We want to build a battery multirotor for spraying crops, for contractors who work fields that a tractor can't get into or would trample. It has to lift 150 litres (150 kg), fly out full, spray at 40 litres a minute and come home, 9 minutes in all. Droplets should be adjustable in flight, roughly 50 to 500 microns. Our customers' chargers are for 18-cell packs, 66.6 V nominal, so stay with those, and nobody should lift more than 20 kg to change batteries. With batteries and no liquid I'd like it at 100 kg.

It takes off from a pad 4.5 m square, propellers turning. Afterwards one person packs it up without tools and it goes on a trailer 2.3 m wide. Farm tracks aren't level, so it must stand on a 10 degree slope while it's being packed. The filler should be no higher than 1 m, so nobody needs a step. The pilot must see how much liquid is left, and the aircraft must know if anything that packs away isn't locked for flight. It lives in spray, dust and wash water: IP65 for the electrics.

We expect to sell about 100 a year at around €35,000, so parts and labour should stay under €18,000 each, and I don't want to spend more than about €100,000 on tooling. We have an assembly hall with jigs and a small machine shop. Around us are the usual suppliers: foundries, plastics moulders, printing bureaus, sheet metal and welding shops, turners, extruders, forgers, composite and rubber firms, board makers and drone component dealers.

The designer's answer:

## What 150 litres does to the aircraft

The mass comes to about 115 kg without liquid, an estimate to be weighed, so take-off is at 265 kg, or 2,600 N. Four lifting points carry 650 N each in hover. I allow 1.5 times the weight for gusts and pull-ups: 975 N each. For a hard landing with a full tank I take 2 g, about 1,300 N a leg; the legs' bending under it has yet to be worked out.

At 40 L/min the tank empties in 3.75 minutes. That sets the energy: one minute out at 44 kW, 3.75 minutes at a mean of about 27 kW, and 4.25 minutes at 12 kW make 3.3 kWh.

## Rotors, folding and frame

| Choice | Taken | Alternative | Why it loses |
|---|---|---|---|
| Rotors | Eight, in four coaxial pairs | Four single rotors of the same size | Twice the thrust needs 1,920 × √2 = 2,715 rpm and 46 N m from each motor |
| | | Eight on separate arms | The same propellers need a 5.7 m circle. Ones that fit 4.5 m have more disc area, but need eight arms, hinges and locks |
| Folding | Sideways, 127° | Downward | The motor is 785 mm from the hinge, and the arm is only 740 mm above the ground |
| Frame | Two decks on channel beams | Welded aluminium frame | Welding softens 6061-T6 where the arms load it |
| Batteries | Two packs, 14 kg each | One pack | 28 kg to lift |
| Tubes | Carbon | 6061 of the same size | 2.8 kg heavier over arms and stubs |

Each propeller is 1,575 mm across. Folded along the arm, a blade ends 48 mm short of the hinge face, so it travels with the arm. The tank hangs low between the front and rear legs, and its neck rises between the packs. The packs stand 275 mm ahead of and behind the middle, which leaves the tank on centre, so spraying hardly shifts the balance.

## Driving eight propellers

Full hover asks about 23 N m at 1,920 rpm, or 4.6 kW a motor; this needs a thrust stand. The bought direct-drive outrunner gives 24.8 N m lasting and 45 N m peak. At 1.5 times the weight it needs 34.5 N m at 2,350 rpm. The lasting margin is only 8% on an estimated torque, too thin to count as shown, though the load falls as soon as spraying starts. A motor that overheats on the stand in full hover must give way to a larger, heavier one.

A blade weighs about 0.30 kg with its centre 0.33 m from the shaft. At 2,400 rpm it pulls 0.30 × 0.33 × 251² = 6.2 kN. It turns on a 10 mm shoulder screw held in two aluminium plates. Whether its neck and bond bear that pull together with the lift needs a fatigue sum and a spin test. Each blade is two moulded shells bonded into a box. Laid-up carbon would mean 1,600 blades a year by hand, which the price won't bear.

## An arm that folds and still carries 975 N

- The moment at the hinge face is 975 N × 0.785 m = 765 N m.
- The 60 × 2.5 arm tube sees 668 N m at the end of its sleeve, 107 MPa.
- The 60 × 4 rear stub sees 1,107 N m at its root clamp, 120 MPa.
- The front stub sees 941 N m at its root clamp, 102 MPa. The 10 mm hole for its antenna lead goes through the tube's side, where 923 N m leave only 17 MPa, perhaps three times that at the hole's edge. Through top and bottom it would put 129 MPa on the net section, and again perhaps three times that at the edge. So the antenna hangs from a boss beside the stub. The hinge base's 6.6 mm screw holes do go through top and bottom, 13 mm inside its sleeve: 894 N m puts up to 114 MPa on the net section, less what the sleeve takes. The supplier must state the carbon's strength, and stub and arm get a proof load; if the holes crack, those screws must move to the sides.

At the hinge, the upper edges press together and the pin and lock hold the lower side. Over about 85 mm the pull is 9 kN, half on each. The 12 mm pin sees 40 MPa in shear. A hand lever draws a roller 2° past centre on to two adjustable anvils. A threaded collar would also need no tools, but can be left half tightened. An index plunger holds the lever, and a Hall switch reports it shut.

Two arms are mounted upside down, so all four share one hinge base, one knuckle and one lever. That saves casting dies.

## Taking the arms into the frame

The rear arm brings 975 × 1.175 = 1,146 N m to the middle of its root clamp. Decks 98.5 mm apart, centre to centre, turn this into 11.6 kN in each. Eight M6 screws and two spring pins per deck share it. The pins alone would press on the deck with 11,600 / (2 × 8 × 2.5) = 290 MPa, and 6061-T6 yields in bearing at about 386 MPa; wear under repeated load is to be tested. A bent web takes the vertical force into the side beam, so the decks work only in their plane.

## Liquid, from neck to droplet

The tank holds about 165 L to the brim and hangs on four M8 rods from 100 kg load cells. Two pumps feed 20 L/min each to a spinning disc of 84 mm. Fixed nozzles couple droplet size to flow; a disc sets it by speed.

Throwing 0.333 kg/s off a 42 mm radius at 7,300 rpm takes 0.333 × 0.042² × 764 = 0.45 N m, the motor's lasting torque. At 14,000 rpm it can handle only 20 × 7,300 / 14,000 = 10.4 L/min, so 40 L/min needs four discs, not two, with more mass and current. Where the other two hang, and how hoses and supply reach them, has to be worked out. Friction may eat the 4% they have to spare, so full flow must be tested at that speed.

## Pieces and how they are made

Injection moulds are for pieces needed four or more times per aircraft. Most other plastic pieces are printed or formed; the tank is rotationally moulded.

| Pieces | Material | Process and what it asks |
|---|---|---|
| Decks, braces, propeller plates | 6061-T6 | Laser-cut; close holes drilled or reamed afterwards |
| Root webs, nose trusses, battery cradles | 5052-H32 | Laser-cut and bent, with inside radii |
| Beams, root and motor clamps, motor seats | 6061-T6 | Extruded, sawn, drilled; constant section |
| Hinges, levers, leg fittings, controller housings | A356 | Investment-cast, working faces machined; hinge and leg castings at T6 |
| Pins, rollers, anvils | 420 stainless | Turned, hardened, ground |
| Blade shells, shrouds, strap collars | PA6-GF30 | Injection-moulded, with draft |
| Vent covers | ASA | Injection-moulded; slots along the draw |
| Nose, hood | ASA | Vacuum-formed, trimmed |
| Cheeks, boom fittings, discs, lamp housings | PA12 | Powder-printed; no draft |
| Tank | HDPE | Rotationally moulded; rounded corners |
| Skids, cross tubes, booms | 6061-T6 | Tube, sawn; skids bent in T4, then aged to T6 |
| Fork liners, stub grommets | EPDM | Laser-cut sheet |

Motors, speed controllers, carbon tubes, packs, pumps, valves, sensors and radios are bought.

## Current, and cables across a hinge

Two 30 Ah packs hold 4.0 kWh. Hover takes about 655 A full, 328 A through each 450 A socket. Copper bars share it out, and each speed controller has its own 16 mm² pair.

The cables cross the hinge 54 mm from its pin, so folding draws 54 × 2.22 = 120 mm of slack. A coil in the arm supplies it, and a shock cord pulls the conduit back. Hoses run outside the arms, from the pumps through the booms.

## Building it and getting into it

Beams, stubs and trusses go between the decks in a jig, where the holes for the root pins are reamed. Then come the tank from below, landing gear, booms, avionics, arms and propellers, with the batteries last. Each arm is built on the bench. The hood lifts off four screws, and the strainer's bowl comes off without draining the tank.

## Check against the request

| Target | Verdict |
|---|---|
| 150 L, 150 kg | Volume met, about 165 L to the brim; lift to be tested |
| 9 minutes | To be tested; 3.3 of 4.0 kWh |
| 66.6 V packs, 20 kg lift | Met, 14 kg each |
| 100 kg without liquid | Missed, about 115 kg, and the extra discs and bus bar case add to it; 15 kg won't come off cheaply, so would this do? |
| 40 L/min, 50 to 500 microns | Missed with the finest droplets, only about 20 L/min; the rest to be tested |
| 4.5 m pad | Met, 3,975 × 3,675 mm |
| 2.3 m trailer | Met, 2,074 mm over the spray discs |
| One person, no tools | To be tested; levers and folding blades need none |
| 10° slope | To be tested; estimated 15° with only the front arms folded: the centre of mass, about 670 mm up, then lies 186 mm ahead of the rear edge of the heels under the skids' rear bends. Heels 56 mm shorter would leave 11°, too little against a push |
| Filler at 1 m | Met, rim at 854 mm |
| Liquid left | Met in hardware by the load cells; accuracy to be tested |
| Unlocked parts reported | Missed; a switch senses each arm's lever shut, but nothing senses whether its plunger has dropped in; each plunger needs a switch that keeps the motors off until it has. Its place has to be worked out, as the lock's roller lies 1 mm behind the rib that the plunger enters |
| IP65 | Missed at the bus bars, which are only coated and booted and need a sealed case, its heat checked; how 16 leads at each end pass its wall has to be worked out. Units are rated for it, to be tested |
| Cost and tooling | Not costed, so neither €18,000 nor €100,000 is shown; parts, labour and tooling, with seven injection moulds, need quotes. Served by the shared hinge, moulded blades, printed singles and formed covers |

The trade-offs are plain. A full aircraft can hover only 4.0 / 44 h, about 5.5 minutes, so the pilot must not carry a load home. Each pack gives 11 times its capacity in hover, which needs a heat test. The flight controller has yet to be set up to weigh charge and pack heat against the load. It must turn back by itself when the charge is down to the way home and a minute's hover: with a full tank a minute out, 2 × 44 / 60 = 1.5 kWh. It must land where it is when only half a minute's hover is left beyond the way home, or if a pack nears its heat limit. The finest droplets cost half the flow until the two further discs are in. The booms don't fold, so they set the trailer width.

What is still open:

- Needed before release, and not in the model that follows: plunger switches, bus bar case, two more discs
- Also before release: the sums and tests named above, first the heat runs of motors and packs, a flight trial of turning back and landing by itself, the quotes, and the buyer's answer on mass

design.py (build123d, millimetres) builds the pieces and their assembly, and ends with product, the parts list, where each made piece names the folder of its shop programs. Part 1 of 5:

FILE: design.py
"""Coaxial spraying drone, 150 litres: four folding arms, eight rotors, two atomizer booms. The nose points to -y."""
import contextlib
import functools
import math
from collections import defaultdict, namedtuple

from build123d import *


X, Y, Z = Vector(1, 0, 0), Vector(0, 1, 0), Vector(0, 0, 1)
SIDES = (1, -1)
PITCH = {3: 0.5, 4: 0.7, 5: 0.8, 6: 1, 8: 1.25, 10: 1}  # ISO metric threads; M10 is fine
CLEAR = {3: 3.4, 4: 4.5, 5: 5.5, 6: 6.6, 8: 9}  # ISO 273 clearance holes
LEAD_IN = 0.8
PILOT = 3.4  # for 4.2 thread-forming screws in nylon

# A hole starts at a point on the face and runs along a direction. kind: drill, flat (bottomed), ream, tap (through) or blind (tapped).
Bore = namedtuple("Bore", "at along d depth kind", defaults=["drill"])

# ---------------------------------------------------------------- centre frame
ARM_Z = 740
BEAM_H, BEAM_W, BEAM_WEB, BEAM_FLANGE, DECK_T = 96, 20, 3.5, 7, 2.5
BELLY_Z, FLOOR_Z, ROOF_Z, TOP_Z = (ARM_Z + z for z in (-BEAM_H / 2 - DECK_T, -BEAM_H / 2, BEAM_H / 2, BEAM_H / 2 + DECK_T))  # the four faces of the decks
FRAME_X, FRAME_Y, SCREW_LINE = 205, 495, 11  # a beam's screws stand SCREW_LINE from its back
RAIL_X = FRAME_X - SCREW_LINE
LEG_Y = 440
CROSSBEAMS = [(-LEG_Y, 180), (156, 0), (LEG_Y, 0)]  # screw line, and which way the back faces
CROSS_SCREWS = (-140, -80, 80, 140)
BATTERY_Y, BATTERY_W, BATTERY_L, BATTERY_H, BATTERY_Z = 275, 300, 180, 310, 528  # two packs, one on each side of the tank's neck
CRADLE_T, CRADLE_L, CRADLE_SCREW, CRADLE_R = 2, 90, 30, 3
GUIDE_X, GUIDE_BACK, GUIDE_Y, GUIDE_W, GUIDE_PLAY, GUIDE_SCREWS = 142, 154.5, 32, 16, 0.5, (20, 80, 140)  # the rails stand off centre, so that a reversed pack can't enter
ROD_X, ROD_Y = 256, 356  # the tank hangs on four rods
HANGER_SCREW, SOCKET_SCREW = 24, 32
CELL_Z, CELL_H, CELL_W, CELL_X, CELL_SCREW = 539, 22, 34, (182, 300), 9
HANGER_W, HANGER_T, HANGER_FOOT, BRACE_T, BRACE_SCREWS, BRACE_CHORD = 32, 15, 7, 3, (29, 103), 16  # the screws' heights over the load cell
ROOF_SCREWS = [s * y for y in (80, 245, 380, 478) for s in SIDES]
FLOOR_SCREWS = [s * y for s in SIDES for y in (80, *(c + k * d for c, d in ((BATTERY_Y, CRADLE_SCREW), (ROD_Y, HANGER_SCREW), (LEG_Y, SOCKET_SCREW)) for k in SIDES))]
CATCH_X, CATCH_W, CATCH_H, CATCH_SCREW, CATCH_Z = 152, 16, 25, 13, 14
BUS_X, BUS_Z, BUS_W, BUS_T, BUS_ROW, BUS_LINK = 60, 22, 24, 4, 9.5, -16  # bus bars lie BUS_Z above and below the arms' level
BUS_STAND = {1: 32, -1: 18}  # off the crossbeam's web: the plus lug and its lead pass in front of the minus bar
DUCT_SLOT, DUCT_SLOT_Y, GUARD_T, GUARD_LIP = (200, 50), 402.5, 1.5, 3  # the packs' leads come up through the lower deck
CONTACT_X = 30  # the packs' poles
Lug = namedtuple("Lug", "screw palm thick barrel bore length tilt")  # one lead to a lug
LUGS = {"Cable lug": Lug(6, 13, 2.5, 9, 6, 20, 0), "Pack lug": Lug(8, 20, 4, 16, 11.5, 28, 0), "Link lug": Lug(8, 20, 4, 13, 8.5, 17, 45), "Tap lug": Lug(8, 16, 1, 5, 2.4, 14, 90), "Fused tap": Lug(8, 16, 1, 10, 4, 40, 90)}
FUSE_AT, FUSE_L, FUSE_W, FUSE_H, FUSE_SCREW = (142, 480), 56, 28, 36, 20
HUB_L, HUB_W, HUB_T, HUB_STAND, HUB_PLACES = 120, 64, 1.6, 10, (-484, LEG_Y)
HUB_PORTS, HUB_INLET = [(16 * k - 40, -s * 22) for s in SIDES for k in range(6)], (-50, 0)
HUB_SCREWS = [(sx * 54, sy * 26) for sx in SIDES for sy in SIDES]
COVER_Y, COVER_SCREWS = 428, [(s * 84, 400) for s in SIDES]
CONTROLLER_Y, DAMPER_H = -560, 15
DAMPERS = [(sx * 50, CONTROLLER_Y + sy * 30) for sx in SIDES for sy in SIDES]
RADIO_AT, SUPPLY_AT, CONVERTER_Y, LIDAR_Y, UNIT_SCREW = (128, -535), (-128, -535), -545, -690, 25
HOOD_POSTS = [(s * 88, y) for s in SIDES for y in (-548, -420)]
CHEEK_TOP_SCREW, CHEEK_LOW_SCREW = (172, -540), (121, -550)
TRUSS_X, TRUSS_T, TRUSS_R, TRUSS_W, TRUSS_END, TRUSS_CHORD, TRUSS_BAR = 71, 1.5, 1.5, 20, 7, 9, 14  # two trusses between the decks carry the nose
TRUSS_SCREWS = {1: (-459, -520, -578), -1: (-510, -645, -700)}  # in the upper deck and in the lower
SHELF_X, SHOULDER = TRUSS_X + TRUSS_W / 2, (166, -572)  # ahead of their shoulders the decks are only as wide as the trusses

# ---------------------------------------------------------------- arms: x runs outward from the hinge's face, the fold pin stands at +y
REACH, FOLD = 785, 127  # folded, the front and the rear arm of a side lie in each other's fork
Arm = namedtuple("Arm", "name motor heading flipped root hand parked")  # root: hinge to root clamp; hand of the upper rotor; headings of the parked blades
ARMS = [Arm("front left", (-1100, -1050), 216, True, 220, 1, (28, 41)), Arm("front right", (1100, -1050), -36, False, 220, -1, (144, 147)),
        Arm("rear left", (-1200, 1050), 140, False, 390, -1, (-47, -4)), Arm("rear right", (1200, 1050), 40, True, 390, 1, (217, 180))]
TUBE_D, TUBE_WALL, STUB_WALL, TUBE_START, BOND = 60, 2.5, 4, 6, 0.3
LANE, BUS_LANE, SIDE_LANE, STUB_GROMMET_T = 8, 18, 19, 4  # where the cables enter a stub
CORD_X, LEAD_SLOT = 690, (60, 32)  # in the arm's tube: the shock cord's anchor and the leads' way out
SPLIT = 0.5  # each half of a clamp stands back from the middle
ROOT_L, ROOT_Y, ROOT_BOLT, ROOT_SCREW, ROOT_ROWS, ROOT_KEY = 80, 36, (28, 42.5), 12, (16, 28), 24
ROOT_PIN, ROOT_PIN_L, ROOT_PIN_Y = 8, 12, sum(ROOT_ROWS) / 2
ROOT_BLEND = 60  # the decks' front edge runs out past a front root's screws, and turns on this radius
WEB_T, WEB_R, WEB_H, WEB_FLANGE, WEB_SCREW, WEB_ROWS = 2, 3, 70, 24, 14, (-26, 0, 26)  # from each root clamp to the side beam
HINGE_Y, HINGE_H, SLEEVE_D = 38, 108, 70
BASE_BLOCK, BASE_L, BASE_BOLT, KNUCKLE_BLOCK, KNUCKLE_L, KNUCKLE_BOLT = 55, 145, -132, 64, 100, 82
FOLD_Y, LUG_R, LUG_Z, FOLD_PIN, BUSH_D, BUSH_L, BUSH_FLANGE = 54, 14, 33, 12, 14, 15, 1
FORK_Z = LUG_Z + BUSH_FLANGE + 0.1
LOCK_X, LOCK_Y, ROLLER_X, ROLLER_D, LOCK_PIN, LEVER_Z, LEVER_SWING = 45, -50, -27, 15, 10, 46, 70
ROLLER_Y = LOCK_Y - 2.5  # two degrees past centre: the load presses the lever on to its stop
HOOK_X, HOOK_Y, HOOK_Z = -15, -59, (20, 45)
GUSSET_X, GUSSET_Y, GUSSET_R = (-39, -25), -43, 2  # behind each hook, between the base's side and the roller
ANVIL_X, ANVIL_Y, ANVIL_Z, ANVIL_D, ANVIL_FLAT, ANVIL_HEAD, ANVIL_L = ROLLER_X + ROLLER_D / 2, -50.5, 36, 12, 6, 3.5, 24.5
LEVER_BACK, LEVER_END, PLUNGER_Y, PLUNGER_THREAD, PLUNGER_TRAVEL = -65, -43.5, -51, 17, 5
RIB_X, RIB_Z, RIB_RAMP = (LEVER_END + 1, LEVER_END + 8), 9, (5.5, 9.5)  # the ramp pushes the plunger back, and draws in an arm left ajar
SENSOR_X, MAGNET_D, MAGNET_T = -49, 3, 2  # a small magnet, so that the switch closes only as the lever goes over centre
PIN_PLAY, PIN_HEAD, CLIP_GROOVE, CLIP_T, CLIP_PLAY = 0.05, 2, 8, 1, 0.6
COLLAR_D, COLLAR_SEAT = 104, 37.7
BAND_X, BAND_Y, BAND_L, BAND_D = -162, -44, 32, 82  # the antenna hangs at BAND_Y, beside the stub
COOLER_X, COOLER_L, COOLER_Z, COOLER_Y, COOLER_FLOOR = REACH - 137, 138, 50, 52, 49
FIN_COUNT, FIN_PITCH, FIN_T, FIN_Y, EAR_Z, COOLER_EARS, COOLER_EAR_Y = 13, 9, 2.4, 66, 55, (-40, 52), 12
ESC_SCREW, ESC_ROW, ESC_BOSS, LEAD_Y, LEADS = 58, 36, 6, 40, (-10, 0, 10)
GAP_PAD, ESC_NOSE, PLUG_L, PLUG_Y = (80, 60, 0.6), -80, 28, 38.5  # each controller plugs in under its vent cover
VENT_L, VENT_Y, VENT_WALL, VENT_EAR, VENT_EAR_Y = 94, 64, 2, -56, 9.5
VENT_X, LEAD_X = COOLER_X - COOLER_L / 2 - 0.5, 523  # the leads leave the tube at LEAD_X
MOUNT_L, MOUNT_Y, MOUNT_Z, MOUNT_BOLT, MOUNT_EAR, SEAT_SCREW = 116, 38, 103, (40, 40), 8, (42, 84)
SEAT_T, SEAT_SKIRT, SEAT_PLAY = 5, 3, 0.1
SEAT_Z, SEAT_Y = MOUNT_Z + SEAT_T, MOUNT_Y + SEAT_PLAY + SEAT_SKIRT
SHROUD_WALL, SHROUD_X, SHROUD_SCREW, LIGHT_X, LIGHT_SCREW = 2, 90, 26, 100, 36
LINER_T, LINER_GAP = 4, TUBE_D - 1.6
MOTOR_D, MOTOR_H, MOTOR_CIRCLE, MOTOR_SPIGOT, PROP_CIRCLE, PROP_SPIGOT = 172, 88, 80, 40, 44, 20
MOTOR_SCREWS = (45, 135, 225, 315)
CLAMP_T, SPACER_T, CAP_T, WEAR_T = 6, 16, 4, 0.5

# ---------------------------------------------------------------- landing gear and booms
LEG_D, LEG_WALL, LEG_LEAN, SKID_R, LEG_START = 40, 2, 16, 110, 16
HEEL_Y, HEEL_W, HEEL_H, HEEL_ANGLE = (372, LEG_Y + LEG_D / 2), 48, 25, 30  # under each rear bend, as far back as the leg
LEG_DOWN = Vector(math.sin(math.radians(LEG_LEAN)), 0, -math.cos(math.radians(LEG_LEAN)))  # along a right leg
SOCKET_T, SOCKET_L, SOCKET_BOLT, SOCKET_BOSS, LEG_PLAY = 6, 76, 52, 27, 0.3
CROSS_D, CROSS_WALL, CROSS_Z, CROSS_START = 30, 1.5, {-1: 450, 1: 185}, 28
TEE_BOLT, TEE_BRANCH_BOLT, TEE_BRANCH_BOSS = 32, 70, 22
LAMP_Z, LAMP_W, LAMP_H, LAMP_FRONT, LAMP_FLOOR, LAMP_BOARD, LAMP_SCREW, LENS_T = 248, 70, 126, 50, 28, 38, 50, 2
LAMP_LEAD, LAMP_GROMMET, LAMP_INSERT = (25, 25), 6, LEG_D / 2 + 0.2
BOOM_Z, BOOM_RISE, BOOM_D, BOOM_WALL, BOOM_START, BOOM_L = 262, 7, 25, 1.5, 85, 415
BOOM_SCREWS, ELBOW_SCREWS, BOOM_LUG = (100, 128), (440, 482), 21  # along the boom
ATOMIZER_X, ELBOW_Z, ELBOW_DROP, ATOMIZER_SCREW, ATOMIZER_L, DISC_D = 995, 322, 60, 25, 92, 84
VALVE_X, VALVE_SCREW = -112, 14
PUMP_Z, STRAINER_X, PORT_D, PORT_PITCH, PORT_NUT, OUTLET_H = 159, 36, 24, 2, 6, 19
PUMP_X = STRAINER_X + PORT_NUT  # each port is turned to its angle, then sealed and locked by a back nut
PUMP_D, STRAP_X, STRAP_Y, STRAP_D, STRAP_EAR = 59, 115, 42, 65, 2
WASHER_D, WASHER_T = 42, 6

# ---------------------------------------------------------------- nose
SHELL, SHELL_R = 2.5, 6  # wall and edge radius of the covers
NOSE_Y, NOSE_BACK, SEAM_Z = -740, -600, 801  # the hood lifts off at the upper crease
NOSE_FACETS = [((0, NOSE_Y, 0), 0, 0), ((92, NOSE_Y, 800), 52, -2), ((198, NOSE_BACK, 735), 75, -20), ((0, NOSE_Y, 800), 0, 87),
               ((0, NOSE_Y, 672), 0, -38), ((87, NOSE_Y, 672), 52, -46), ((0, -700, 625), 0, -87), ((0, -560, 0), 180, 0)]
WINDOW_W, WINDOW_H, WINDOW_Z = 114, 94, 741
EYE_W, EYE_H, EYE_Z = 56, 34, 649  # the camera's opening
HOOD_TOP, HOOD_BACK = 905, -402
HOOD_WALLS = [((0, -745, SEAM_Z), 0, 4), ((96, -745, SEAM_Z), 52, 4), ((211, -597, SEAM_Z), 78, 4), ((240, 0, SEAM_Z), 90, 4), ((0, HOOD_BACK, SEAM_Z), 180, 4), ((0, 0, 780), 0, -90)]
HOOD_FACETS = HOOD_WALLS + [((0, -744, 812), 0, 52), ((0, -675, 866), 0, 70), ((95, -743, 812), 52, 48), ((116, 0, HOOD_TOP), 90, 44), ((0, 0, HOOD_TOP), 0, 90)]
SHOULDER_FACETS = [((0, -560, 815), 0, 35), ((200, -540, 815), 60, 28), ((231, 0, 826), 90, 12), ((0, -410, 826), 180, 8), ((0, 0, 864), 0, 90), ((0, 0, 780), 0, -90)]
CHEEK_BACK, CHEEK_FLOOR, CHEEK_WALL = -499, 626, 1.5
CHEEK_FACETS = [((0, NOSE_BACK + 0.5, 0), 0, 0), ((205, NOSE_BACK, 760), 45, -3), ((250, 0, 0), 90, 0), ((250, 0, 780), 90, 27), ((0, 0, SEAM_Z - 0.5), 0, 90), ((250, 0, 697), 90, -35),
                ((230, 0, 668), 90, -66), ((160, NOSE_BACK, 650), 45, -40), ((0, 0, CHEEK_FLOOR), 0, -90), ((0, CHEEK_BACK, 0), 180, 0)]
NOSE_SCREWS = [(1, 150, -30), (5, 105, -36)]  # facet, distance along it and height on it
TERRAIN_Y, TERRAIN_SCREW = -550, 50
CHEEK_X, BELLY_T, BELLY_SCREWS = 112, 1.5, [(120, -582), (120, -516)]
SCANNER_Y, SCANNER_Z, SCANNER_D, SCANNER_H = -490, 924, 108, 138
RTK_X, RTK_Y, RTK_Z = 186, -452, 884

# ---------------------------------------------------------------- tank
TANK_WALL, TANK_R = 3.5, 16
TANK_X, TANK_Y, TANK_FLOOR, TANK_PARTING, TANK_SHOULDER, TANK_TOP = 422, 396, 203, 430, 533, 830
TANK_BELLY = [*(((TANK_X, 0, TANK_PARTING), 90, t) for t in (2, -2)), *(((0, -TANK_Y, TANK_PARTING), 0, t) for t in (2, -2)), *(((305, -TANK_Y, TANK_PARTING), 55, t) for t in (2, -2)),
              ((420, 0, 477), 90, 38), ((362, -315, 485), 55, 35), ((0, 0, TANK_SHOULDER), 0, 90),
              ((420, 0, 386), 90, -54), ((0, 2 - TANK_Y, 376), 0, -55), ((362, -315, 386), 55, -56), ((0, 0, TANK_FLOOR), 0, -90)]
TANK_STEP = [((360, 0, TANK_SHOULDER), 90, 40), ((0, -158, TANK_SHOULDER), 0, 10), ((0, 0, 589), 0, 90), ((0, 0, 518), 0, -90)]
TANK_CHEST = [((262, 0, 589), 90, 2), ((0, -128, 589), 0, 2), ((0, 0, 672), 0, 90), ((0, 0, 540), 0, -90)]
TANK_NECK = [((150, 0, 680), 90, 1.5), ((0, -100, 680), 0, 1.5), ((0, 0, TANK_TOP), 0, 90), ((0, 0, 540), 0, -90)]
TANK_LEVELS = (TANK_SHOULDER, 589, 672)  # on which step, chest and neck stand
RECESS_X, RECESS_Y, RECESS_Z = 160, 176, 470  # the room of each battery
POCKET_Z, POCKET_R, TANK_BLEND = 400, 31, 7
FILLER_D, OUTLET_D, FLOAT_D, FLOAT_Y = 120, 24, 22, 80

# ---------------------------------------------------------------- propellers
BLADE_PIVOT, BLADE_ROOT_R, BLADE_ROOT_T, BLADE_EYE, BLADE_BUSH_L, BLADE_EDGE, BLADE_CAMBER = 50, 22, 15, 14, 14, 0.6, 0.04
# From the pivot: chord, leading edge ahead of the pivot, pitch angle, thickness, and the wall of either shell.
BLADE_ROWS = [(34, 42, 21, 0, 14.8, 3.8), (70, 66, 26, 13, 15.5, 3), (110, 102, 32, 19, 15.5, 2), (160, 120, 35, 20, 15, 1.5), (230, 112, 34, 16, 13.8, 1.3), (320, 100, 34, 13, 12.4, 1.3),
              (420, 86, 31, 11, 10.6, 1.3), (520, 72, 25, 9.5, 8.6, 1.3), (600, 61, 20, 8.5, 6.8, 1.3), (660, 52, 14, 8, 5, 1.3), (705, 40, 7, 7.5, 3.6, 1), (737, 22, -3, 7, 2.4, 0.8)]
BLADE_NOSE, BLADE_WEB, BLADE_TAIL, BLADE_RIB, BLADE_CELLS, BLADE_BOND = 8, 0.42, 0.8, 1, ((36, 334), (335, 615)), 0.15  # web and tail as shares of the chord
BLADE_PEG = (650, -3)
BLADE_PRESS = 0.08


# ---------------------------------------------------------------- features
def sin(degrees):
    return math.sin(math.radians(degrees))


def cos(degrees):
    return math.cos(math.radians(degrees))


def tan(degrees):
    return math.tan(math.radians(degrees))


def polar(r, degrees, z=0):
    return Vector(r * cos(degrees), r * sin(degrees), z)


def rod(at, along, d, length):
    return Solid.make_cylinder(d / 2, length, Plane(Vector(at), z_dir=along))


def block(x, y, z):
    """A box between two values on each axis."""
    return Solid.make_box(*(max(v) - min(v) for v in (x, y, z)), Plane((min(x), min(y), min(z))))


def outline(points, radius=0):
    """A closed sketch through (x, y) or (x, y, corner radius)."""
    turn = sum(a[0] * b[1] - b[0] * a[1] for a, b in zip(points, [*points[1:], points[0]]))
    face = Face(Wire.make_polygon([p[:2] for p in (points if turn > 0 else points[::-1])]))
    for p in points:
        if r := p[2] if len(p) > 2 else radius:
            face = face.fillet_2d(r, [face.vertices().sort_by_distance((*p[:2], 0))[0]])
    return face


def both_x(points):
    """A half outline with its mirror image across x = 0."""
    return [*points, *((-p[0], *p[1:]) for p in points[::-1] if p[0])]


def both_y(points):
    """A half outline with its mirror image across y = 0."""
    return [*points, *((p[0], -p[1], *p[2:]) for p in points[::-1] if p[1])]


def turned(profile):
    """The solid that a profile of (radius, z) makes about Z."""
    return Solid.revolve(Plane.XZ * outline(profile), 360, Axis.Z)


def lead_in(at, along, d, size=LEAD_IN):
    """The chamfer at a bore's mouth."""
    return Solid.make_cone(d / 2 + size, d / 2 - size, 2 * size, Plane(Vector(at), z_dir=along))


def cut_holes(holes):
    """Cuts holes in the piece being built; under a blind thread the tap drill runs on for three pitches."""
    cutters = [rod(h.at, h.along, h.d, h.depth) for h in holes]
    cutters += [rod(h.at, h.along, h.d - PITCH[h.d], h.depth + 3 * PITCH[h.d]) for h in holes if h.kind == "blind"]
    if cutters:
        add(cutters, mode=Mode.SUBTRACT)


def facing(heading, tilt):
    return Vector(sin(heading) * cos(tilt), -cos(heading) * cos(tilt), sin(tilt))


def faceted(facets, radius, inset=0, ends=(1,)):
    """A convex body with rounded edges, inside facets (point, heading from the nose, tilt upward), mirrored across x = 0; inset gives the room in a shell."""
    core = block((-1000, 1000), (-1000, 1000), (0, 1200))
    for (x, y, z), heading, tilt in facets:
        for sx in SIDES if heading % 180 else (1,):
            for sy in ends if heading != 90 and abs(tilt) != 90 else (1,):
                normal = Vector(sx * sin(heading) * cos(tilt), -sy * cos(heading) * cos(tilt), sin(tilt))
                core = core.split(Plane(Vector(sx * x, sy * y, z) - normal * radius, z_dir=normal), Keep.BOTTOM)
    return core.solid().offset_3d(None, radius - inset, kind=Kind.ARC)


# ---------------------------------------------------------------- covers
@functools.cache
def nose_body(inset=0):
    return faceted(NOSE_FACETS, SHELL_R, inset)


def nose_holes(side):
    """The screws that hold the nose to one cheek, square to their facets."""
    for facet, along, up in NOSE_SCREWS:
        point, heading, tilt = NOSE_FACETS[facet]
        at = Plane(point, x_dir=polar(1, heading), z_dir=facing(heading, tilt)).from_local_coords((along, up))
        yield Bore(Vector(side * at.X, at.Y, at.Z), -facing(side * heading, tilt), CLEAR[4], SHELL + 0.5)


NOSE_HOLES = [hole for side in SIDES for hole in nose_holes(side)]
NOSE_OPENINGS = [(WINDOW_Z, WINDOW_W, WINDOW_H, 5), (EYE_Z, EYE_W, EYE_H, 10)]


def make_nose():
    with BuildPart() as nose:
        add(nose_body())
        add(nose_body(SHELL), mode=Mode.SUBTRACT)
        split(bisect_by=Plane.XZ.offset(-NOSE_BACK))
        with BuildSketch(Plane.XZ.offset(-NOSE_Y + 1)):
            for z, w, h, r in NOSE_OPENINGS:
                with Locations((0, z)):
                    RectangleRounded(w, h, r)
        extrude(amount=-45, mode=Mode.SUBTRACT)
        cut_holes(NOSE_HOLES)
    return nose.part


def pedestal(d, top, inset):
    r = d / 2 - inset
    return turned([(0, top - 70), (r + 7, top - 70), (r, top - inset, SHELL_R - inset), (0, top - inset)])


@functools.cache
def hood_body(inset=0):
    with BuildPart() as body:
        add([faceted(facets, SHELL_R, inset) for facets in (HOOD_FACETS, SHOULDER_FACETS)])
        with Locations((0, SCANNER_Y)):
            add(pedestal(SCANNER_D + 20, SCANNER_Z, inset))
        with Locations(*((s * RTK_X, RTK_Y) for s in SIDES)):
            add(pedestal(50, RTK_Z, inset))
    return body.part


SCANNER_SCREWS = [Vector(0, SCANNER_Y, SCANNER_Z) + polar(40, a) for a in (45, 135, 225, 315)]
HOOD_HOLES = [*(Bore(at, -Z, CLEAR[4], 4) for at in [*SCANNER_SCREWS, *((x, y, HOOD_TOP) for x, y in HOOD_POSTS)]), Bore((0, SCANNER_Y, SCANNER_Z), -Z, 20, 4),
              *(Bore((s * RTK_X, RTK_Y, RTK_Z), -Z, 10.5, 4) for s in SIDES)]


def make_hood():
    with BuildPart() as hood:
        add(hood_body())
        add(hood_body(SHELL), mode=Mode.SUBTRACT)
        split(bisect_by=Plane.XY.offset(SEAM_Z))
        cut_holes(HOOD_HOLES)
    return hood.part


@functools.cache
def make_right_cheek():
    """One side of the black shell behind the nose."""
    back = polar(1, NOSE_FACETS[1][1])
    with BuildPart() as tabs:  # behind the nose's screws
        for hole in nose_holes(1):
            add(rod(hole.at, hole.along, 10, 16))
            with BuildSketch(Plane(hole.at, x_dir=back, z_dir=hole.along)):
                Rectangle((NOSE_BACK + 4 - hole.at.Y) / back.Y, 12, align=(Align.MIN, Align.CENTER))
            extrude(amount=10)
        add(nose_body(SHELL + 0.05), mode=Mode.INTERSECT)
    with BuildPart() as cheek:
        add(faceted(CHEEK_FACETS, SHELL_R))
        add(faceted(CHEEK_FACETS, SHELL_R, CHEEK_WALL), mode=Mode.SUBTRACT)
        split(bisect_by=Plane.YZ.offset(CHEEK_X))
        with BuildSketch(Plane.XZ.offset(-NOSE_BACK + 1)):  # open toward the nose
            add(outline([(-1, 640), (115, 640), (155, 680), (176, 735), (176, 810), (-1, 810)]))
        extrude(amount=-8, mode=Mode.SUBTRACT)
        add([block((-1, 155), (NOSE_BACK, CHEEK_BACK + 1), (ROOF_Z, 810)), block((-1, FRAME_X + 8), (CHEEK_BACK - 8, CHEEK_BACK + 1), (BELLY_Z - 3, TOP_Z + 0.5))], mode=Mode.SUBTRACT)
        add(tabs.part)
        add([rod((*CHEEK_TOP_SCREW, TOP_Z), Z, 14, SEAM_Z - 0.5 - TOP_Z), rod((*CHEEK_LOW_SCREW, CHEEK_FLOOR), Z, 14, BELLY_Z - CHEEK_FLOOR), *(rod((*at, CHEEK_FLOOR), Z, 9, 14) for at in BELLY_SCREWS)])
        cut_holes([Bore((*CHEEK_TOP_SCREW, SEAM_Z), -Z, CLEAR[4], 12), Bore((*CHEEK_LOW_SCREW, BELLY_Z), -Z, CLEAR[4], 12), Bore((*CHEEK_LOW_SCREW, BELLY_Z - 10), -Z, 10, 60),
                   *(Bore((*at, CHEEK_FLOOR), Z, PILOT, 14) for at in BELLY_SCREWS), *(h._replace(d=PILOT, depth=20) for h in nose_holes(1))])
    return cheek.part


def make_left_cheek():
    with BuildPart() as cheek:
        add(make_right_cheek())
        mirror(about=Plane.YZ, mode=Mode.REPLACE)
    return cheek.part


# ---------------------------------------------------------------- tank
RODS = [(sx * ROD_X, sy * ROD_Y) for sx in SIDES for sy in SIDES]
TANK_HOLES = [Bore((0, 0, TANK_TOP), -Z, FILLER_D, 6), Bore((0, 0, TANK_FLOOR), Z, OUTLET_D, 6), Bore((0, FLOAT_Y, TANK_FLOOR), Z, FLOAT_D, 6)]


def tank_hollows(grow):
    """What the mould leaves out at each end of the tank: the battery's recess and two corner pockets."""
    for x, y, z, taper, radius in (((-RECESS_X, RECESS_X), RECESS_Y, (RECESS_Z, 700), -2, TANK_R), *(((s * ROD_X - POCKET_R, s * ROD_X + POCKET_R), ROD_Y - POCKET_R, (POCKET_Z, 250), 2, 9) for s in SIDES)):
        end = z[0] + math.copysign(grow, taper)
        hollow = block((x[0] - grow, x[1] + grow), (y - grow, 450), (end, z[1]))
        hollow = hollow.draft([f for f in hollow.faces() if abs(f.normal_at().Z) < 0.5], Plane.XY.offset(z[0]), taper)
        hollow = hollow.fillet(radius + grow, hollow.edges())
        yield from (hollow, hollow.rotate(Axis.Z, 180))


def rod_tube(grow):
    """The flared tube in which a rod passes through the tank."""
    low, high, flare = POCKET_Z + grow, TANK_SHOULDER - grow, TANK_BLEND - grow
    return turned([(0, low - 1), (20, low - 1), (20, low), (9 + grow, low, flare), (8 + grow, TANK_PARTING), (11 + grow, high, flare), (20, high), (20, high + 1), (0, high + 1)])


@functools.cache
def tank_body(inset=0):
    with BuildPart() as body:
        add([faceted(facets, TANK_R, inset, SIDES) for facets in (TANK_BELLY, TANK_STEP, TANK_CHEST, TANK_NECK)])
        feet = [e for e in body.edges() for z, facets in zip(TANK_LEVELS, (TANK_STEP, TANK_CHEST, TANK_NECK))
                if abs(e.bounding_box().min.Z - z + inset) + e.bounding_box().size.Z < 0.01 and abs(e.center().X) < facets[0][0][0] + 2 and abs(e.center().Y) < 2 - facets[1][0][1]]
        fillet(feet, 4 + inset)
        add(list(tank_hollows(inset)), mode=Mode.SUBTRACT)
        fillet(body.edges(Select.NEW), TANK_BLEND + 1 - inset)
        with Locations(*RODS):
            add(rod_tube(inset), mode=Mode.SUBTRACT)
    return body.part


def make_tank():
    with BuildPart() as tank:
        add(tank_body())
        add(tank_body(TANK_WALL), mode=Mode.SUBTRACT)
        cut_holes(TANK_HOLES)
    return tank.part


# ---------------------------------------------------------------- propellers
def aerofoil(row, hand, side, lift=0):
    """The back (side 1), face (-1) or middle line (0) of a NACA four-digit section, from the leading to the trailing edge; toward the root it fills out to an oval."""
    x, chord, lead, pitch, thick, _ = row
    oval, points = max(BLADE_ROWS[2][0] - x, 0) / (BLADE_ROWS[2][0] - BLADE_ROWS[0][0]), []
    for u in (0, 0.015, 0.06, 0.15, 0.3, 0.5, 0.7, 0.87, 1):
        naca = 2.969 * math.sqrt(u) - 1.26 * u - 3.516 * u**2 + 2.843 * u**3 - 1.036 * u**4
        half = BLADE_EDGE + (thick / 2 - BLADE_EDGE) * (naca + oval * (2 * math.sqrt(u * (1 - u)) - naca))
        ahead, camber = lead - u * chord, 4 * BLADE_CAMBER * (1 - min(oval, 1)) * chord * u * (1 - u)
        points.append((x, hand * ahead * cos(pitch), ahead * sin(pitch) + camber + side * half + lift))
    return Edge.make_spline(points, parameters=[0, 0.035, 0.09, 0.18, 0.33, 0.52, 0.71, 0.87, 1])


def blade_loft(hand, outer, inner):
    """Between two curves of each section, given as (side, lift) for its row."""
    pairs = [[aerofoil(row, hand, *curve(row)) for curve in (outer, inner)] for row in BLADE_ROWS]
    return Solid.make_loft([Wire([a, Edge.make_line(a @ 1, b @ 1), b, Edge.make_line(b @ 0, a @ 0)]) for a, b in pairs])


def chord_line(hand, span, share, back):
    """In plan, the line that lies at a share of the chord and so much further back."""
    points = []
    for x in (span[0], *(row[0] for row in BLADE_ROWS if span[0] + 10 < row[0] < span[1] - 10), span[1]):
        a, b = next((a, b) for a, b in zip(BLADE_ROWS, BLADE_ROWS[1:]) if b[0] >= x)
        _, chord, lead, pitch, *_ = (p + (q - p) * (x - a[0]) / (b[0] - a[0]) for p, q in zip(a, b))
        points.append((x, hand * ((lead - share * chord) * cos(pitch) - back)))
    return points


def gate_pad(hand, side, reach=0):
    """The flat at the nose's foremost point, where the gate is cut off."""
    x, y, z = aerofoil(BLADE_ROWS[5], hand, 0) @ 0
    return block((x - 6, x + 6), (y - hand * 1.2, y + hand * reach), (z + side * 0.1, z + side * 2.1))


def blade_shell(hand, side):
    """The upper (side 1) or lower shell of a blade that, with hand 1, lifts when it turns anticlockwise. The bush and a peg near the tip set one shell to the other."""
    shank, seam, wall = BLADE_ROWS[0][0], BLADE_BOND / 2, BLADE_ROWS[0][5]
    inside = Plane.XY.offset(side * seam)
    room, cells = blade_loft(hand, lambda row: (side, -side * row[5]), lambda row: (0, -side * 4)), []
    for span in BLADE_CELLS:
        for front, rear in (((0, BLADE_NOSE), (BLADE_WEB, -BLADE_RIB / 2)), ((BLADE_WEB, BLADE_RIB / 2), (BLADE_TAIL, 0))):
            with BuildPart() as cell:
                for z, draft in ((-side * 28, 0), (side * 28, 0.7)):
                    ends = (span[0] + draft, span[1] - draft)
                    with BuildSketch(Plane.XY.offset(z)):
                        add(outline(chord_line(hand, ends, front[0], front[1] + draft) + chord_line(hand, ends, rear[0], rear[1] - draft)[::-1]))
                loft(ruled=True)
                add(room, mode=Mode.INTERSECT)
            cells.append(cell.part)
    with BuildPart() as shell:
        with BuildSketch(inside):
            add(outline([(shank, BLADE_ROOT_R), (-BLADE_ROOT_R, BLADE_ROOT_R, BLADE_ROOT_R - 2), (-BLADE_ROOT_R, -BLADE_ROOT_R, BLADE_ROOT_R - 2), (shank, -BLADE_ROOT_R)]))
        extrude(amount=side * (BLADE_ROOT_T / 2 - seam))
        with BuildSketch(inside):  # the root is cored between ribs that run from the eye to the neck
            add(outline([(shank - 2, 18), (-18, 18, 16), (-18, -18, 16), (shank - 2, -18)], 1))
            Circle(BLADE_EYE / 2 + 3.5, mode=Mode.SUBTRACT)
            with GridLocations(1, 8, 1, 3):
                Rectangle(2 * shank, 3, mode=Mode.SUBTRACT)
        extrude(amount=side * (BLADE_ROOT_T / 2 - wall), mode=Mode.SUBTRACT)
        add([blade_loft(hand, lambda row: (side, 0), lambda row: (0, side * seam)), gate_pad(hand, side)])
        add(cells, mode=Mode.SUBTRACT)
        peg = (BLADE_PEG[0], hand * BLADE_PEG[1])
        if side > 0:
            add(rod((*peg, 0.6), Z, 3, 2.5))
        else:
            add(rod((*peg, 0.4), Z, 3.3, 2.5), mode=Mode.SUBTRACT)
        Hole((BLADE_EYE - BLADE_PRESS) / 2)
    return shell.part


def make_anticlockwise_blade():
    return blade_shell(1, 1)


def make_anticlockwise_blade_face():
    return blade_shell(1, -1)


def make_clockwise_blade():
    return blade_shell(-1, 1)


def make_clockwise_blade_face():
    return blade_shell(-1, -1)


# ---------------------------------------------------------------- centre frame
def arm_frame(arm):
    """At the hinge's face on the tube's axis; two of the arms lie the other way up, so that all four share one hinge."""
    return Pos(Vector(*arm.motor, ARM_Z) - polar(REACH, arm.heading)) * Rot(0, 0, arm.heading) * Rot(180 * arm.flipped, 0, 0)


def spot(frame, *point):
    return (frame * Pos(*point)).position


def way(frame, direction):
    return spot(frame, Vector(direction)) - frame.position


def root_corner(arm, x, y):
    """A point of the decks' outline, from the middle of a right root clamp."""
    at = Vector(*arm.motor) - polar(REACH + arm.root - x, arm.heading) + polar(y, arm.heading + 90)
    return round(at.X, 1), round(at.Y, 1)


def root_points(points):
    return [tuple(spot(arm_frame(arm), x - arm.root, s * y))[:2] for arm in ARMS for x, y in points for s in SIDES]


def web_corner(arm):
    """Where a root clamp's side, carried on, meets the side beam: how far back from the clamp's middle, the turn on to the beam, and the y of the screws there."""
    start, along = spot(arm_frame(arm), -arm.root, ROOT_Y), polar(1, arm.heading)
    back = (abs(start.X) - FRAME_X) / abs(along.X)
    return round(back, 2), round(math.degrees(math.acos(abs(along.Y)))), round(start.Y - back * along.Y - math.copysign(WEB_SCREW, along.Y), 2)


ROOT_SCREWS, ROOT_PINS = root_points([(s * ROOT_SCREW, y) for s in SIDES for y in ROOT_ROWS]), root_points([(0, ROOT_PIN_Y)])
DECK_HOLES = [Bore((*at, DECK_T), -Z, ROOT_PIN, DECK_T, "ream") for at in ROOT_PINS]
CROSS_POINTS = [(x, y) for y, _ in CROSSBEAMS for x in CROSS_SCREWS]
CATCH_SCREWS = [(CATCH_X + CATCH_W / 2, s * BATTERY_Y + k * CATCH_SCREW) for s in SIDES for k in SIDES]
TRUSS_POINTS = {level: [(s * TRUSS_X, y) for s in SIDES for y in places] for level, places in TRUSS_SCREWS.items()}
HUB_POINTS = [(x, at + y) for at in HUB_PLACES for x, y in HUB_SCREWS]
CLINCH_HOLE, STANDOFF_HOLE = 5.4, 4.2


def mirrored(point):
    return [(s * point[0], point[1]) for s in SIDES]


FUSE_POINTS = [p for s in SIDES for p in mirrored((FUSE_AT[0] + s * FUSE_SCREW, FUSE_AT[1]))]


def deck_sketch(nose, rail_screws, holes, slots):
    front, rear, edge, end, side = ARMS[1], ARMS[3], FRAME_X + 2, ROOT_L / 2, ROOT_Y + 2
    with BuildSketch() as deck:
        add(outline(both_x([(SHELF_X, nose), (SHELF_X, SHOULDER[1]), SHOULDER, (edge, -FRAME_Y - 2),
                            (*root_corner(front, ROOT_SCREW, -side), ROOT_BLEND), (*root_corner(front, end, -side), 4), (*root_corner(front, end, side), 4), (edge, -330),
                            (edge, 140), (*root_corner(rear, end, -side), 4), (*root_corner(rear, end, side), 4), (edge, 430), (edge, FRAME_Y + 2)]), 10))
        with Locations((0, BATTERY_Y), (0, -BATTERY_Y)):
            RectangleRounded(BATTERY_W + 2, BATTERY_L + 2, 7, mode=Mode.SUBTRACT)
        with Locations((0, GUIDE_Y + BATTERY_Y), (0, GUIDE_Y - BATTERY_Y)):
            RectangleRounded(2 * GUIDE_BACK + 0.6, GUIDE_W + 0.6, 0.5, mode=Mode.SUBTRACT)
        RectangleRounded(330, 250, 24, mode=Mode.SUBTRACT)  # for the tank's neck
        for at, length, width in [((0, -154), 290, 34), *slots]:
            with Locations(at):
                SlotOverall(length, width, mode=Mode.SUBTRACT)
        for d, points in [(CLEAR[5], [*((s * RAIL_X, y) for s in SIDES for y in rail_screws), *CROSS_POINTS]), (CLEAR[6], ROOT_SCREWS), *holes]:
            with Locations(*points):
                Circle(d / 2, mode=Mode.SUBTRACT)
    return deck.sketch


def make_lower_deck(pins=DECK_HOLES):
    holes = [(CLEAR[4], [*mirrored((UNIT_SCREW, LIDAR_Y)), *mirrored((2 * UNIT_SCREW, CONVERTER_Y)), *FUSE_POINTS, *TRUSS_POINTS[-1]]), (CLINCH_HOLE, mirrored(CHEEK_LOW_SCREW)), (30, mirrored((160, -515)))]
    slots = [*(((0, s * DUCT_SLOT_Y), *DUCT_SLOT) for s in SIDES), ((0, -480), 200, 36), ((0, -618), 120, 44), ((0, 474), 200, 24), ((0, CONVERTER_Y), 80, 50)]
    with BuildPart() as deck:
        extrude(deck_sketch(LIDAR_Y - 27, FLOOR_SCREWS, holes, slots), DECK_T)
        cut_holes(pins)
    return deck.part


UNIT_POINTS = [(x, y + s * UNIT_SCREW) for x, y in (RADIO_AT, SUPPLY_AT) for s in SIDES]


def make_upper_deck(pins=DECK_HOLES):
    holes = [(CLEAR[4], [*DAMPERS, *HOOD_POSTS, *UNIT_POINTS, *TRUSS_POINTS[1]]), (CLEAR[5], CATCH_SCREWS), (CLINCH_HOLE, [*mirrored(CHEEK_TOP_SCREW), *COVER_SCREWS]), (STANDOFF_HOLE, HUB_POINTS)]
    slots = [((-104, -477), 64, 36), ((104, -477), 64, 36), ((0, 386), 104, 18), ((0, CONTROLLER_Y), 70, 44), ((0, HUB_PLACES[0]), 92, 40)]
    with BuildPart() as deck:
        extrude(deck_sketch(CONTROLLER_Y - 40, ROOF_SCREWS, holes, slots), DECK_T)
        cut_holes(pins)
    return deck.part


BELLY_POINTS, TERRAIN_POINTS = [p for at in BELLY_SCREWS for p in mirrored(at)], mirrored((TERRAIN_SCREW, TERRAIN_Y))


def make_belly_plate():
    """It closes the bay between the cheeks, and carries the terrain radar."""
    with BuildPart() as plate:
        with BuildSketch():
            add(outline(both_x([(CHEEK_X + 17, NOSE_BACK + 2), (CHEEK_X + 17, CHEEK_BACK - 2)]), 6))
            for d, points in ((CLEAR[4], BELLY_POINTS), (CLINCH_HOLE, TERRAIN_POINTS), (16, [(0, TERRAIN_Y)])):
                with Locations(*points):
                    Circle(d / 2, mode=Mode.SUBTRACT)
        extrude(amount=BELLY_T)
    return plate.part


# A beam runs along X; its back lies at y = SCREW_LINE, so that its screws stand on y = 0.
BEAM_SECTION = both_y([(SCREW_LINE, BEAM_H / 2, 1), (SCREW_LINE - BEAM_W, BEAM_H / 2, 0.5), (SCREW_LINE - BEAM_W, BEAM_H / 2 - BEAM_FLANGE, 0.5), (SCREW_LINE - BEAM_WEB, BEAM_H / 2 - BEAM_FLANGE, 2)])
SIDE_L, CROSS_L = 2 * FRAME_Y, 2 * (FRAME_X - BEAM_W)
LONG_WINDOW, SHORT_WINDOW, DUCT_WINDOW = (255, 146), (412, 92), (128, 86)  # middle and length of those that the power cables pass
SIDE_WINDOWS = [(s * x, length) for s in SIDES for x, length in ((76, 138), LONG_WINDOW, SHORT_WINDOW)]
CROSS_WINDOWS = [(k * DUCT_WINDOW[0], DUCT_WINDOW[1]) for k in (-1, 0, 1)]
WINDOW_DEPTH, WINDOW_R = 60, 14


def flange_holes(places, side):
    return [Bore((x, 0, side * BEAM_H / 2), Z * -side, 5, BEAM_FLANGE, "tap") for x in places]


SIDE_HOLES = flange_holes(ROOF_SCREWS, 1) + flange_holes(FLOOR_SCREWS, -1)
SIDE_HOLES += [Bore((s * web_corner(arm)[2], SCREW_LINE, z), -Y, 5, BEAM_WEB, "tap") for arm in ARMS[1::2] for s in SIDES for z in WEB_ROWS]
CROSS_HOLES = flange_holes(CROSS_SCREWS, 1) + flange_holes(CROSS_SCREWS, -1) + [Bore((s * BUS_X, SCREW_LINE, 0), -Y, CLEAR[6], BEAM_WEB) for s in SIDES]


def beam(length, windows, holes):
    with BuildPart() as channel:
        with BuildSketch(Plane.YZ):
            add(outline(BEAM_SECTION))
        extrude(amount=length / 2, both=True)
        with BuildSketch(Plane.XZ):
            for x, size in windows:
                with Locations((x, 0)):
                    RectangleRounded(size, WINDOW_DEPTH, WINDOW_R)
        extrude(amount=-BEAM_W, mode=Mode.SUBTRACT)
        cut_holes(holes)
    return channel.part


def make_side_beam():
    return beam(SIDE_L, SIDE_WINDOWS, SIDE_HOLES)


def make_crossbeam():
    return beam(CROSS_L, CROSS_WINDOWS, CROSS_HOLES)


def extruded(section, length, holes):
    """A length of aluminium profile along X, drilled."""
    with BuildPart() as piece:
        extrude(Plane.YZ * section, length / 2, both=True)
        cut_holes(holes)
    return piece.part


def root_section():
    r, foot = TUBE_D / 2, BEAM_H / 2 - 11
    with BuildSketch() as section:
        add(outline(both_y([(SPLIT, BEAM_H / 2), (ROOT_Y, BEAM_H / 2)]), 1))
        Circle(r, mode=Mode.SUBTRACT)
        for s in SIDES:
            add(outline([(8, s * foot), (ROOT_Y - 2.5, s * foot), (ROOT_Y - 2.5, s * 12), (23, s * 26)], 1.5), mode=Mode.SUBTRACT)
    return section.sketch


ROOT_HOLES = [hole for s in SIDES for hole in (
    Bore((ROOT_BOLT[0], ROOT_Y, s * ROOT_BOLT[1]), -Y, CLEAR[6], ROOT_Y - SPLIT), Bore((-ROOT_BOLT[0], SPLIT, s * ROOT_BOLT[1]), Y, 6, 16, "blind"),
    *(Bore((k * ROOT_SCREW, y, s * BEAM_H / 2), Z * -s, 6, 11, "tap") for k in SIDES for y in ROOT_ROWS), Bore((0, ROOT_PIN_Y, s * BEAM_H / 2), Z * -s, ROOT_PIN, 11, "ream"),
    Bore((s * ROOT_KEY, ROOT_Y, 0), -Y, 5, ROOT_Y - TUBE_D / 2 + 0.2, "tap"))]  # the last take the screws that clock the stub


def make_root_clamp():
    return extruded(root_section(), ROOT_L, ROOT_HOLES)


def web_blank(back, length):
    """A root web's side, x from the clamp's middle, before it is bent."""
    with BuildSketch() as blank:
        add(outline(both_y([(ROOT_KEY + 10, 11, 4), (-ROOT_L / 2 - 10, WEB_H / 2), (-length, WEB_H / 2)])))
        with Locations((-back / 2 - 18, 0)):
            SlotOverall(back - 76, 34, mode=Mode.SUBTRACT)
        with Locations((ROOT_KEY, 0), (-ROOT_KEY, 0)):
            Circle(CLEAR[5] / 2, mode=Mode.SUBTRACT)
    return blank.sketch


def root_web(arm):
    """It takes an arm's lift from its clamp into the side beam, so that the decks work only in their plane. It lies on y = 0."""
    back, turn, _ = web_corner(arm)
    along, out, inset = polar(1, 180 - turn), polar(1, 90 - turn), WEB_T * tan(turn / 2)
    corner = Vector(-back, 0)
    end = corner + along * WEB_FLANGE
    with BuildPart() as web:
        with BuildSketch():
            add(outline([(ROOT_L, 0), (-back, 0, WEB_R + WEB_T), tuple(end)[:2], tuple(end + out * WEB_T)[:2], (inset - back, WEB_T, WEB_R), (ROOT_L, WEB_T)]))
        extrude(amount=WEB_H / 2, both=True)
        extrude(Plane.XZ * web_blank(back, back + WEB_FLANGE), WEB_FLANGE + WEB_T, both=True, mode=Mode.INTERSECT)
        cut_holes([Bore(corner + along * WEB_SCREW + Z * z, out, CLEAR[5], WEB_T) for z in WEB_ROWS])
    return web.part


def make_front_root_web():
    return root_web(ARMS[1])


def make_rear_root_web():
    return root_web(ARMS[3])


TRUSS_ENDS = {level: (places[0] + TRUSS_END, places[-1] - TRUSS_END) for level, places in TRUSS_SCREWS.items()}  # of each flange, rear and front


def truss_blank(reach):
    """A nose truss's side before it is bent: along y, and out to reach above and below the arms' level. The nose's cables pass between its three diagonals."""
    (top_rear, top_front), (low_rear, low_front), rise, bar = TRUSS_ENDS[1], TRUSS_ENDS[-1], BEAM_H / 2 - TRUSS_CHORD, TRUSS_BAR
    with BuildSketch() as blank:
        add(outline([(top_rear, reach), (top_front, reach), (top_front, rise, 4), (low_front, -rise, 4), (low_front, -reach), (low_rear, -reach), (low_rear, -rise, 4), (top_rear, rise, 4)]))
        add(outline([(top_rear - bar, rise), (top_front + bar, rise), (low_rear - bar, -rise)], 5), mode=Mode.SUBTRACT)
        add(outline([(low_rear - 2 * bar, -rise), (top_front + bar / 2, rise - bar / 2), (low_front + 1.5 * bar, -rise)], 5), mode=Mode.SUBTRACT)
    return blank.sketch


def make_nose_truss():
    """A bent channel whose screws stand on x = 0. It joins the decks into one beam under the flight controller, the hood's posts and the front lidar."""
    t, r, half, top = TRUSS_T, TRUSS_R, TRUSS_W / 2, BEAM_H / 2
    with BuildPart() as truss:
        with BuildSketch(Plane.XZ):
            add(outline(both_y([(-half, top, r + t), (half, top), (half, top - t), (t - half, top - t, r)])))
        extrude(amount=-TRUSS_ENDS[-1][1])
        extrude(Plane.YZ * truss_blank(top), half, both=True, mode=Mode.INTERSECT)
        cut_holes([Bore((0, y, level * top), Z * -level, CLINCH_HOLE, t) for level, places in TRUSS_SCREWS.items() for y in places])
    return truss.part


CRADLE_X, CRADLE_EDGE = BATTERY_W / 2 + 1, FRAME_X + 1
SOCKET_WINDOW, SOCKET_FIX = (94, 36), 58
FLOOR_WINDOW, WALL_WINDOW = ((106, 0), (62, 58)), ((-8, 80), (48, 116))  # middle and size


def make_battery_cradle():
    """Its floor lies on z = 0, and its flanges go under the side beams."""
    t, r, top = CRADLE_T, CRADLE_R, BELLY_Z - BATTERY_Z
    with BuildPart() as cradle:
        with BuildSketch(Plane.XZ):
            add(outline(both_x([(CRADLE_X, 0, r), (CRADLE_X, top, r + t), (CRADLE_EDGE, top), (CRADLE_EDGE, top - t), (CRADLE_X + t, top - t, r), (CRADLE_X + t, -t, r + t)])))
        extrude(amount=CRADLE_L / 2, both=True)
        with BuildSketch():
            RectangleRounded(*SOCKET_WINDOW, 3)
            with Locations(*mirrored(FLOOR_WINDOW[0])):
                RectangleRounded(*FLOOR_WINDOW[1], 8)
        extrude(amount=-t, mode=Mode.SUBTRACT)
        with BuildSketch(Plane.YZ):
            with Locations(WALL_WINDOW[0]):
                RectangleRounded(*WALL_WINDOW[1], 8)
        extrude(amount=CRADLE_EDGE, both=True, mode=Mode.SUBTRACT)
        cut_holes([Bore((s * CRADLE_X, GUIDE_Y, z), X * s, CLEAR[3], t) for s in SIDES for z in GUIDE_SCREWS])
        cut_holes([*(Bore((s * RAIL_X, k * CRADLE_SCREW, top), -Z, CLEAR[5], t) for s in SIDES for k in SIDES), *(Bore((s * SOCKET_FIX, 0, 0), -Z, CLEAR[5], t) for s in SIDES)])
    return cradle.part

def make_battery_guide():
    """A rail from above the upper deck down to the cradle's floor, x from the pack's middle; its heel lies in a notch of each deck, and its tip finds the pack's groove."""
    heel, shoulder, half = BELLY_Z - BATTERY_Z, TOP_Z - BATTERY_Z + 4, GUIDE_W / 2
    with BuildPart() as guide:
        with BuildSketch(Plane.XZ):
            add(outline([(GUIDE_X, 4), (CRADLE_X, 4), (CRADLE_X, heel), (GUIDE_BACK, heel), (GUIDE_BACK, shoulder + 24), (GUIDE_X + 7, shoulder + 24), (GUIDE_X, shoulder)]))
        extrude(amount=half, both=True)
        with BuildSketch(Plane.YZ):
            add(outline(both_x([(half, 0), (half, shoulder), (2, shoulder + 24)])))
        extrude(amount=GUIDE_BACK, mode=Mode.INTERSECT)
        cut_holes([Bore((CRADLE_X, 0, z), -X, 2.3, CRADLE_X - GUIDE_X) for z in GUIDE_SCREWS])
    return guide.part


CATCH_L = 40
CATCH_HOLES = [Bore((CATCH_W / 2, 0, CATCH_Z), -X, 10, CATCH_W, "tap"), *(Bore((0, s * CATCH_SCREW, 0), Z, 5, 13, "blind") for s in SIDES)]


def make_catch_block():
    with BuildPart() as catch:
        Box(CATCH_W, CATCH_L, CATCH_H, align=(Align.CENTER, Align.CENTER, Align.MIN))
        cut_holes(CATCH_HOLES)
    return catch.part


BUS_HOLES = [*(Bore((s * BUS_X, k * BUS_ROW, BUS_T), -Z, CLEAR[6], BUS_T) for s in SIDES for k in SIDES), *(Bore((x, 0, BUS_T), -Z, CLEAR[8], BUS_T) for x in (CONTACT_X, BUS_LINK))]


def make_bus_bar(holes=BUS_HOLES):
    with BuildPart() as bar:
        with BuildSketch():
            add(outline(both_x(both_y([(BUS_X - 9, -BUS_W / 2), (BUS_X - 9, -BUS_ROW - 7), (BUS_X + 9, -BUS_ROW - 7)])), 2))
        extrude(amount=BUS_T)
        cut_holes(holes)
    return bar.part


HANGER_H = BELLY_Z - CELL_Z - CELL_H
HANGER_HOLES = [hole for s in SIDES for hole in (Bore((s * HANGER_SCREW, HANGER_H, HANGER_T / 2), -Y, CLEAR[5], HANGER_FOOT), Bore((s * CELL_SCREW, 0, HANGER_T / 2), Y, 6, 17, "blind"))]
HANGER_HOLES += [Bore((HANGER_W / 2, y, HANGER_T / 2), -X, 5, 12, "blind") for y in BRACE_SCREWS]


def make_tank_hanger(holes=HANGER_HOLES):
    """It lies as cut from the plate: y runs up from the load cell to the deck."""
    with BuildPart() as hanger:
        with BuildSketch():
            add(outline(both_x([(HANGER_W / 2, 0, 1), (HANGER_W / 2, HANGER_H - HANGER_FOOT, 3), (HANGER_SCREW + 8, HANGER_H - HANGER_FOOT, 1), (HANGER_SCREW + 8, HANGER_H, 1)])))
            with Locations((0, sum(BRACE_SCREWS) / 2)):
                SlotOverall(54, 16, rotation=90, mode=Mode.SUBTRACT)
        extrude(amount=HANGER_T)
        cut_holes(holes)
    return hanger.part


BRACE_POINTS = [(s * RAIL_X, y) for s in SIDES for y in BRACE_SCREWS]


def make_tank_brace():
    """A truss between a left and a right hanger: it takes the moment of the load cells' overhang, and the tank's sway."""
    middle, rise, bay = sum(BRACE_SCREWS) / 2, (BRACE_SCREWS[1] - BRACE_SCREWS[0] - BRACE_CHORD) / 2, 58
    with BuildPart() as brace:
        with BuildSketch():
            with Locations((0, middle)):
                RectangleRounded(2 * RAIL_X + HANGER_T, 2 * (rise + BRACE_CHORD), 4)
            for k in range(-2, 3):
                up = (-1) ** k
                add(outline([(k * bay - bay + 12, middle - up * rise), (k * bay + bay - 12, middle - up * rise), (k * bay, middle + up * rise)], 4), mode=Mode.SUBTRACT)
            with Locations(*BRACE_POINTS):
                Circle(CLEAR[5] / 2, mode=Mode.SUBTRACT)
        extrude(amount=BRACE_T)
    return brace.part


def make_hub_board():
    """Twelve waterproof 12 V ports, each behind its own resettable fuse: eight on the CAN bus, four for switches and lamps."""
    with BuildPart() as board:
        with BuildSketch():
            RectangleRounded(HUB_L, HUB_W, 3)
            with Locations(*HUB_SCREWS):
                Circle(1.6, mode=Mode.SUBTRACT)
        extrude(amount=HUB_T)
    return board.part


def make_hub_tray():
    """The board is potted in it up to the rim, with its plugs and screws standing clear; the compound is not drawn."""
    seat = HUB_STAND - DECK_T
    with BuildPart() as tray:
        with BuildSketch():
            RectangleRounded(HUB_L + 4.4, HUB_W + 4.4, 4)
        extrude(amount=seat + HUB_T + 4)
        offset(amount=-1.2, openings=tray.faces().sort_by(Axis.Z)[-1])
        add([rod((*at, 0), Z, 8, seat) for at in HUB_SCREWS])
        cut_holes([Bore((*at, 0), Z, STANDOFF_HOLE + 0.6, seat) for at in HUB_SCREWS])
    return tray.part


def make_hub_cover():
    ear = [(x, y - COVER_Y) for x, y in COVER_SCREWS]
    with BuildPart() as cover:
        with BuildSketch():
            RectangleRounded(144, 104, 8)
        extrude(amount=58)
        chamfer(cover.edges().group_by(Axis.Z)[-1], 5)
        offset(amount=-1.6, openings=cover.faces().sort_by(Axis.Z)[0], kind=Kind.INTERSECTION)
        with BuildSketch():
            for x, y in ear:
                with Locations((x - math.copysign(3.5, x), y)):
                    RectangleRounded(19, 14, 1)
        extrude(amount=3)
        cut_holes([Bore((*at, 0), Z, CLEAR[4], 3) for at in ear])
    return cover.part


# ---------------------------------------------------------------- arm hinge and lock
CABLE_WAY = 50


def hinge_body(length, sleeve, face):
    """The pocketed block and the tube's sleeve of either half of the hinge, along +X from its face, behind which the wall is `face` thick."""
    r = (TUBE_D + BOND) / 2
    with BuildPart() as body:
        with BuildSketch():
            add(outline(both_y([(0, HINGE_Y), (length, HINGE_Y, 1.5)])))
            with Locations(*(((length - 3.5 + face) / 2, s * 18.5) for s in SIDES)):
                RectangleRounded(length - 3.5 - face, 32, 4, mode=Mode.SUBTRACT)
        extrude(amount=HINGE_H / 2, both=True)
        add([block((2, length - 2), (1 - HINGE_Y, HINGE_Y - 1), (-14, 14)), Rot(0, 90, 0) * turned([(0, 2), (SLEEVE_D / 2, 2), (SLEEVE_D / 2, sleeve, 1), (0, sleeve)])])
    return body.part, Rot(0, 90, 0) * turned([(0, 0), (CABLE_WAY / 2 + LEAD_IN, 0), (CABLE_WAY / 2, LEAD_IN), (CABLE_WAY / 2, TUBE_START), (r, TUBE_START), (r, sleeve - 1), (r + 1, sleeve), (0, sleeve)])


BOSS_Z = 39
BASE_HOLES = [Bore((0, FOLD_Y, HINGE_H / 2), -Z, FOLD_PIN, HINGE_H, "ream"), *(Bore((BASE_BOLT, 0, s * BOSS_Z), Z * -s, 6, 10, "tap") for s in SIDES),
              Bore((RIB_X[1], PLUNGER_Y, 0), -X, 6, RIB_X[1] - RIB_X[0]), Bore((SENSOR_X, -HINGE_Y, 0), Y, 6.1, 9), *(Bore((-1, ANVIL_Y, s * ANVIL_Z), -X, 8, -1 - HOOK_X, "tap") for s in SIDES)]
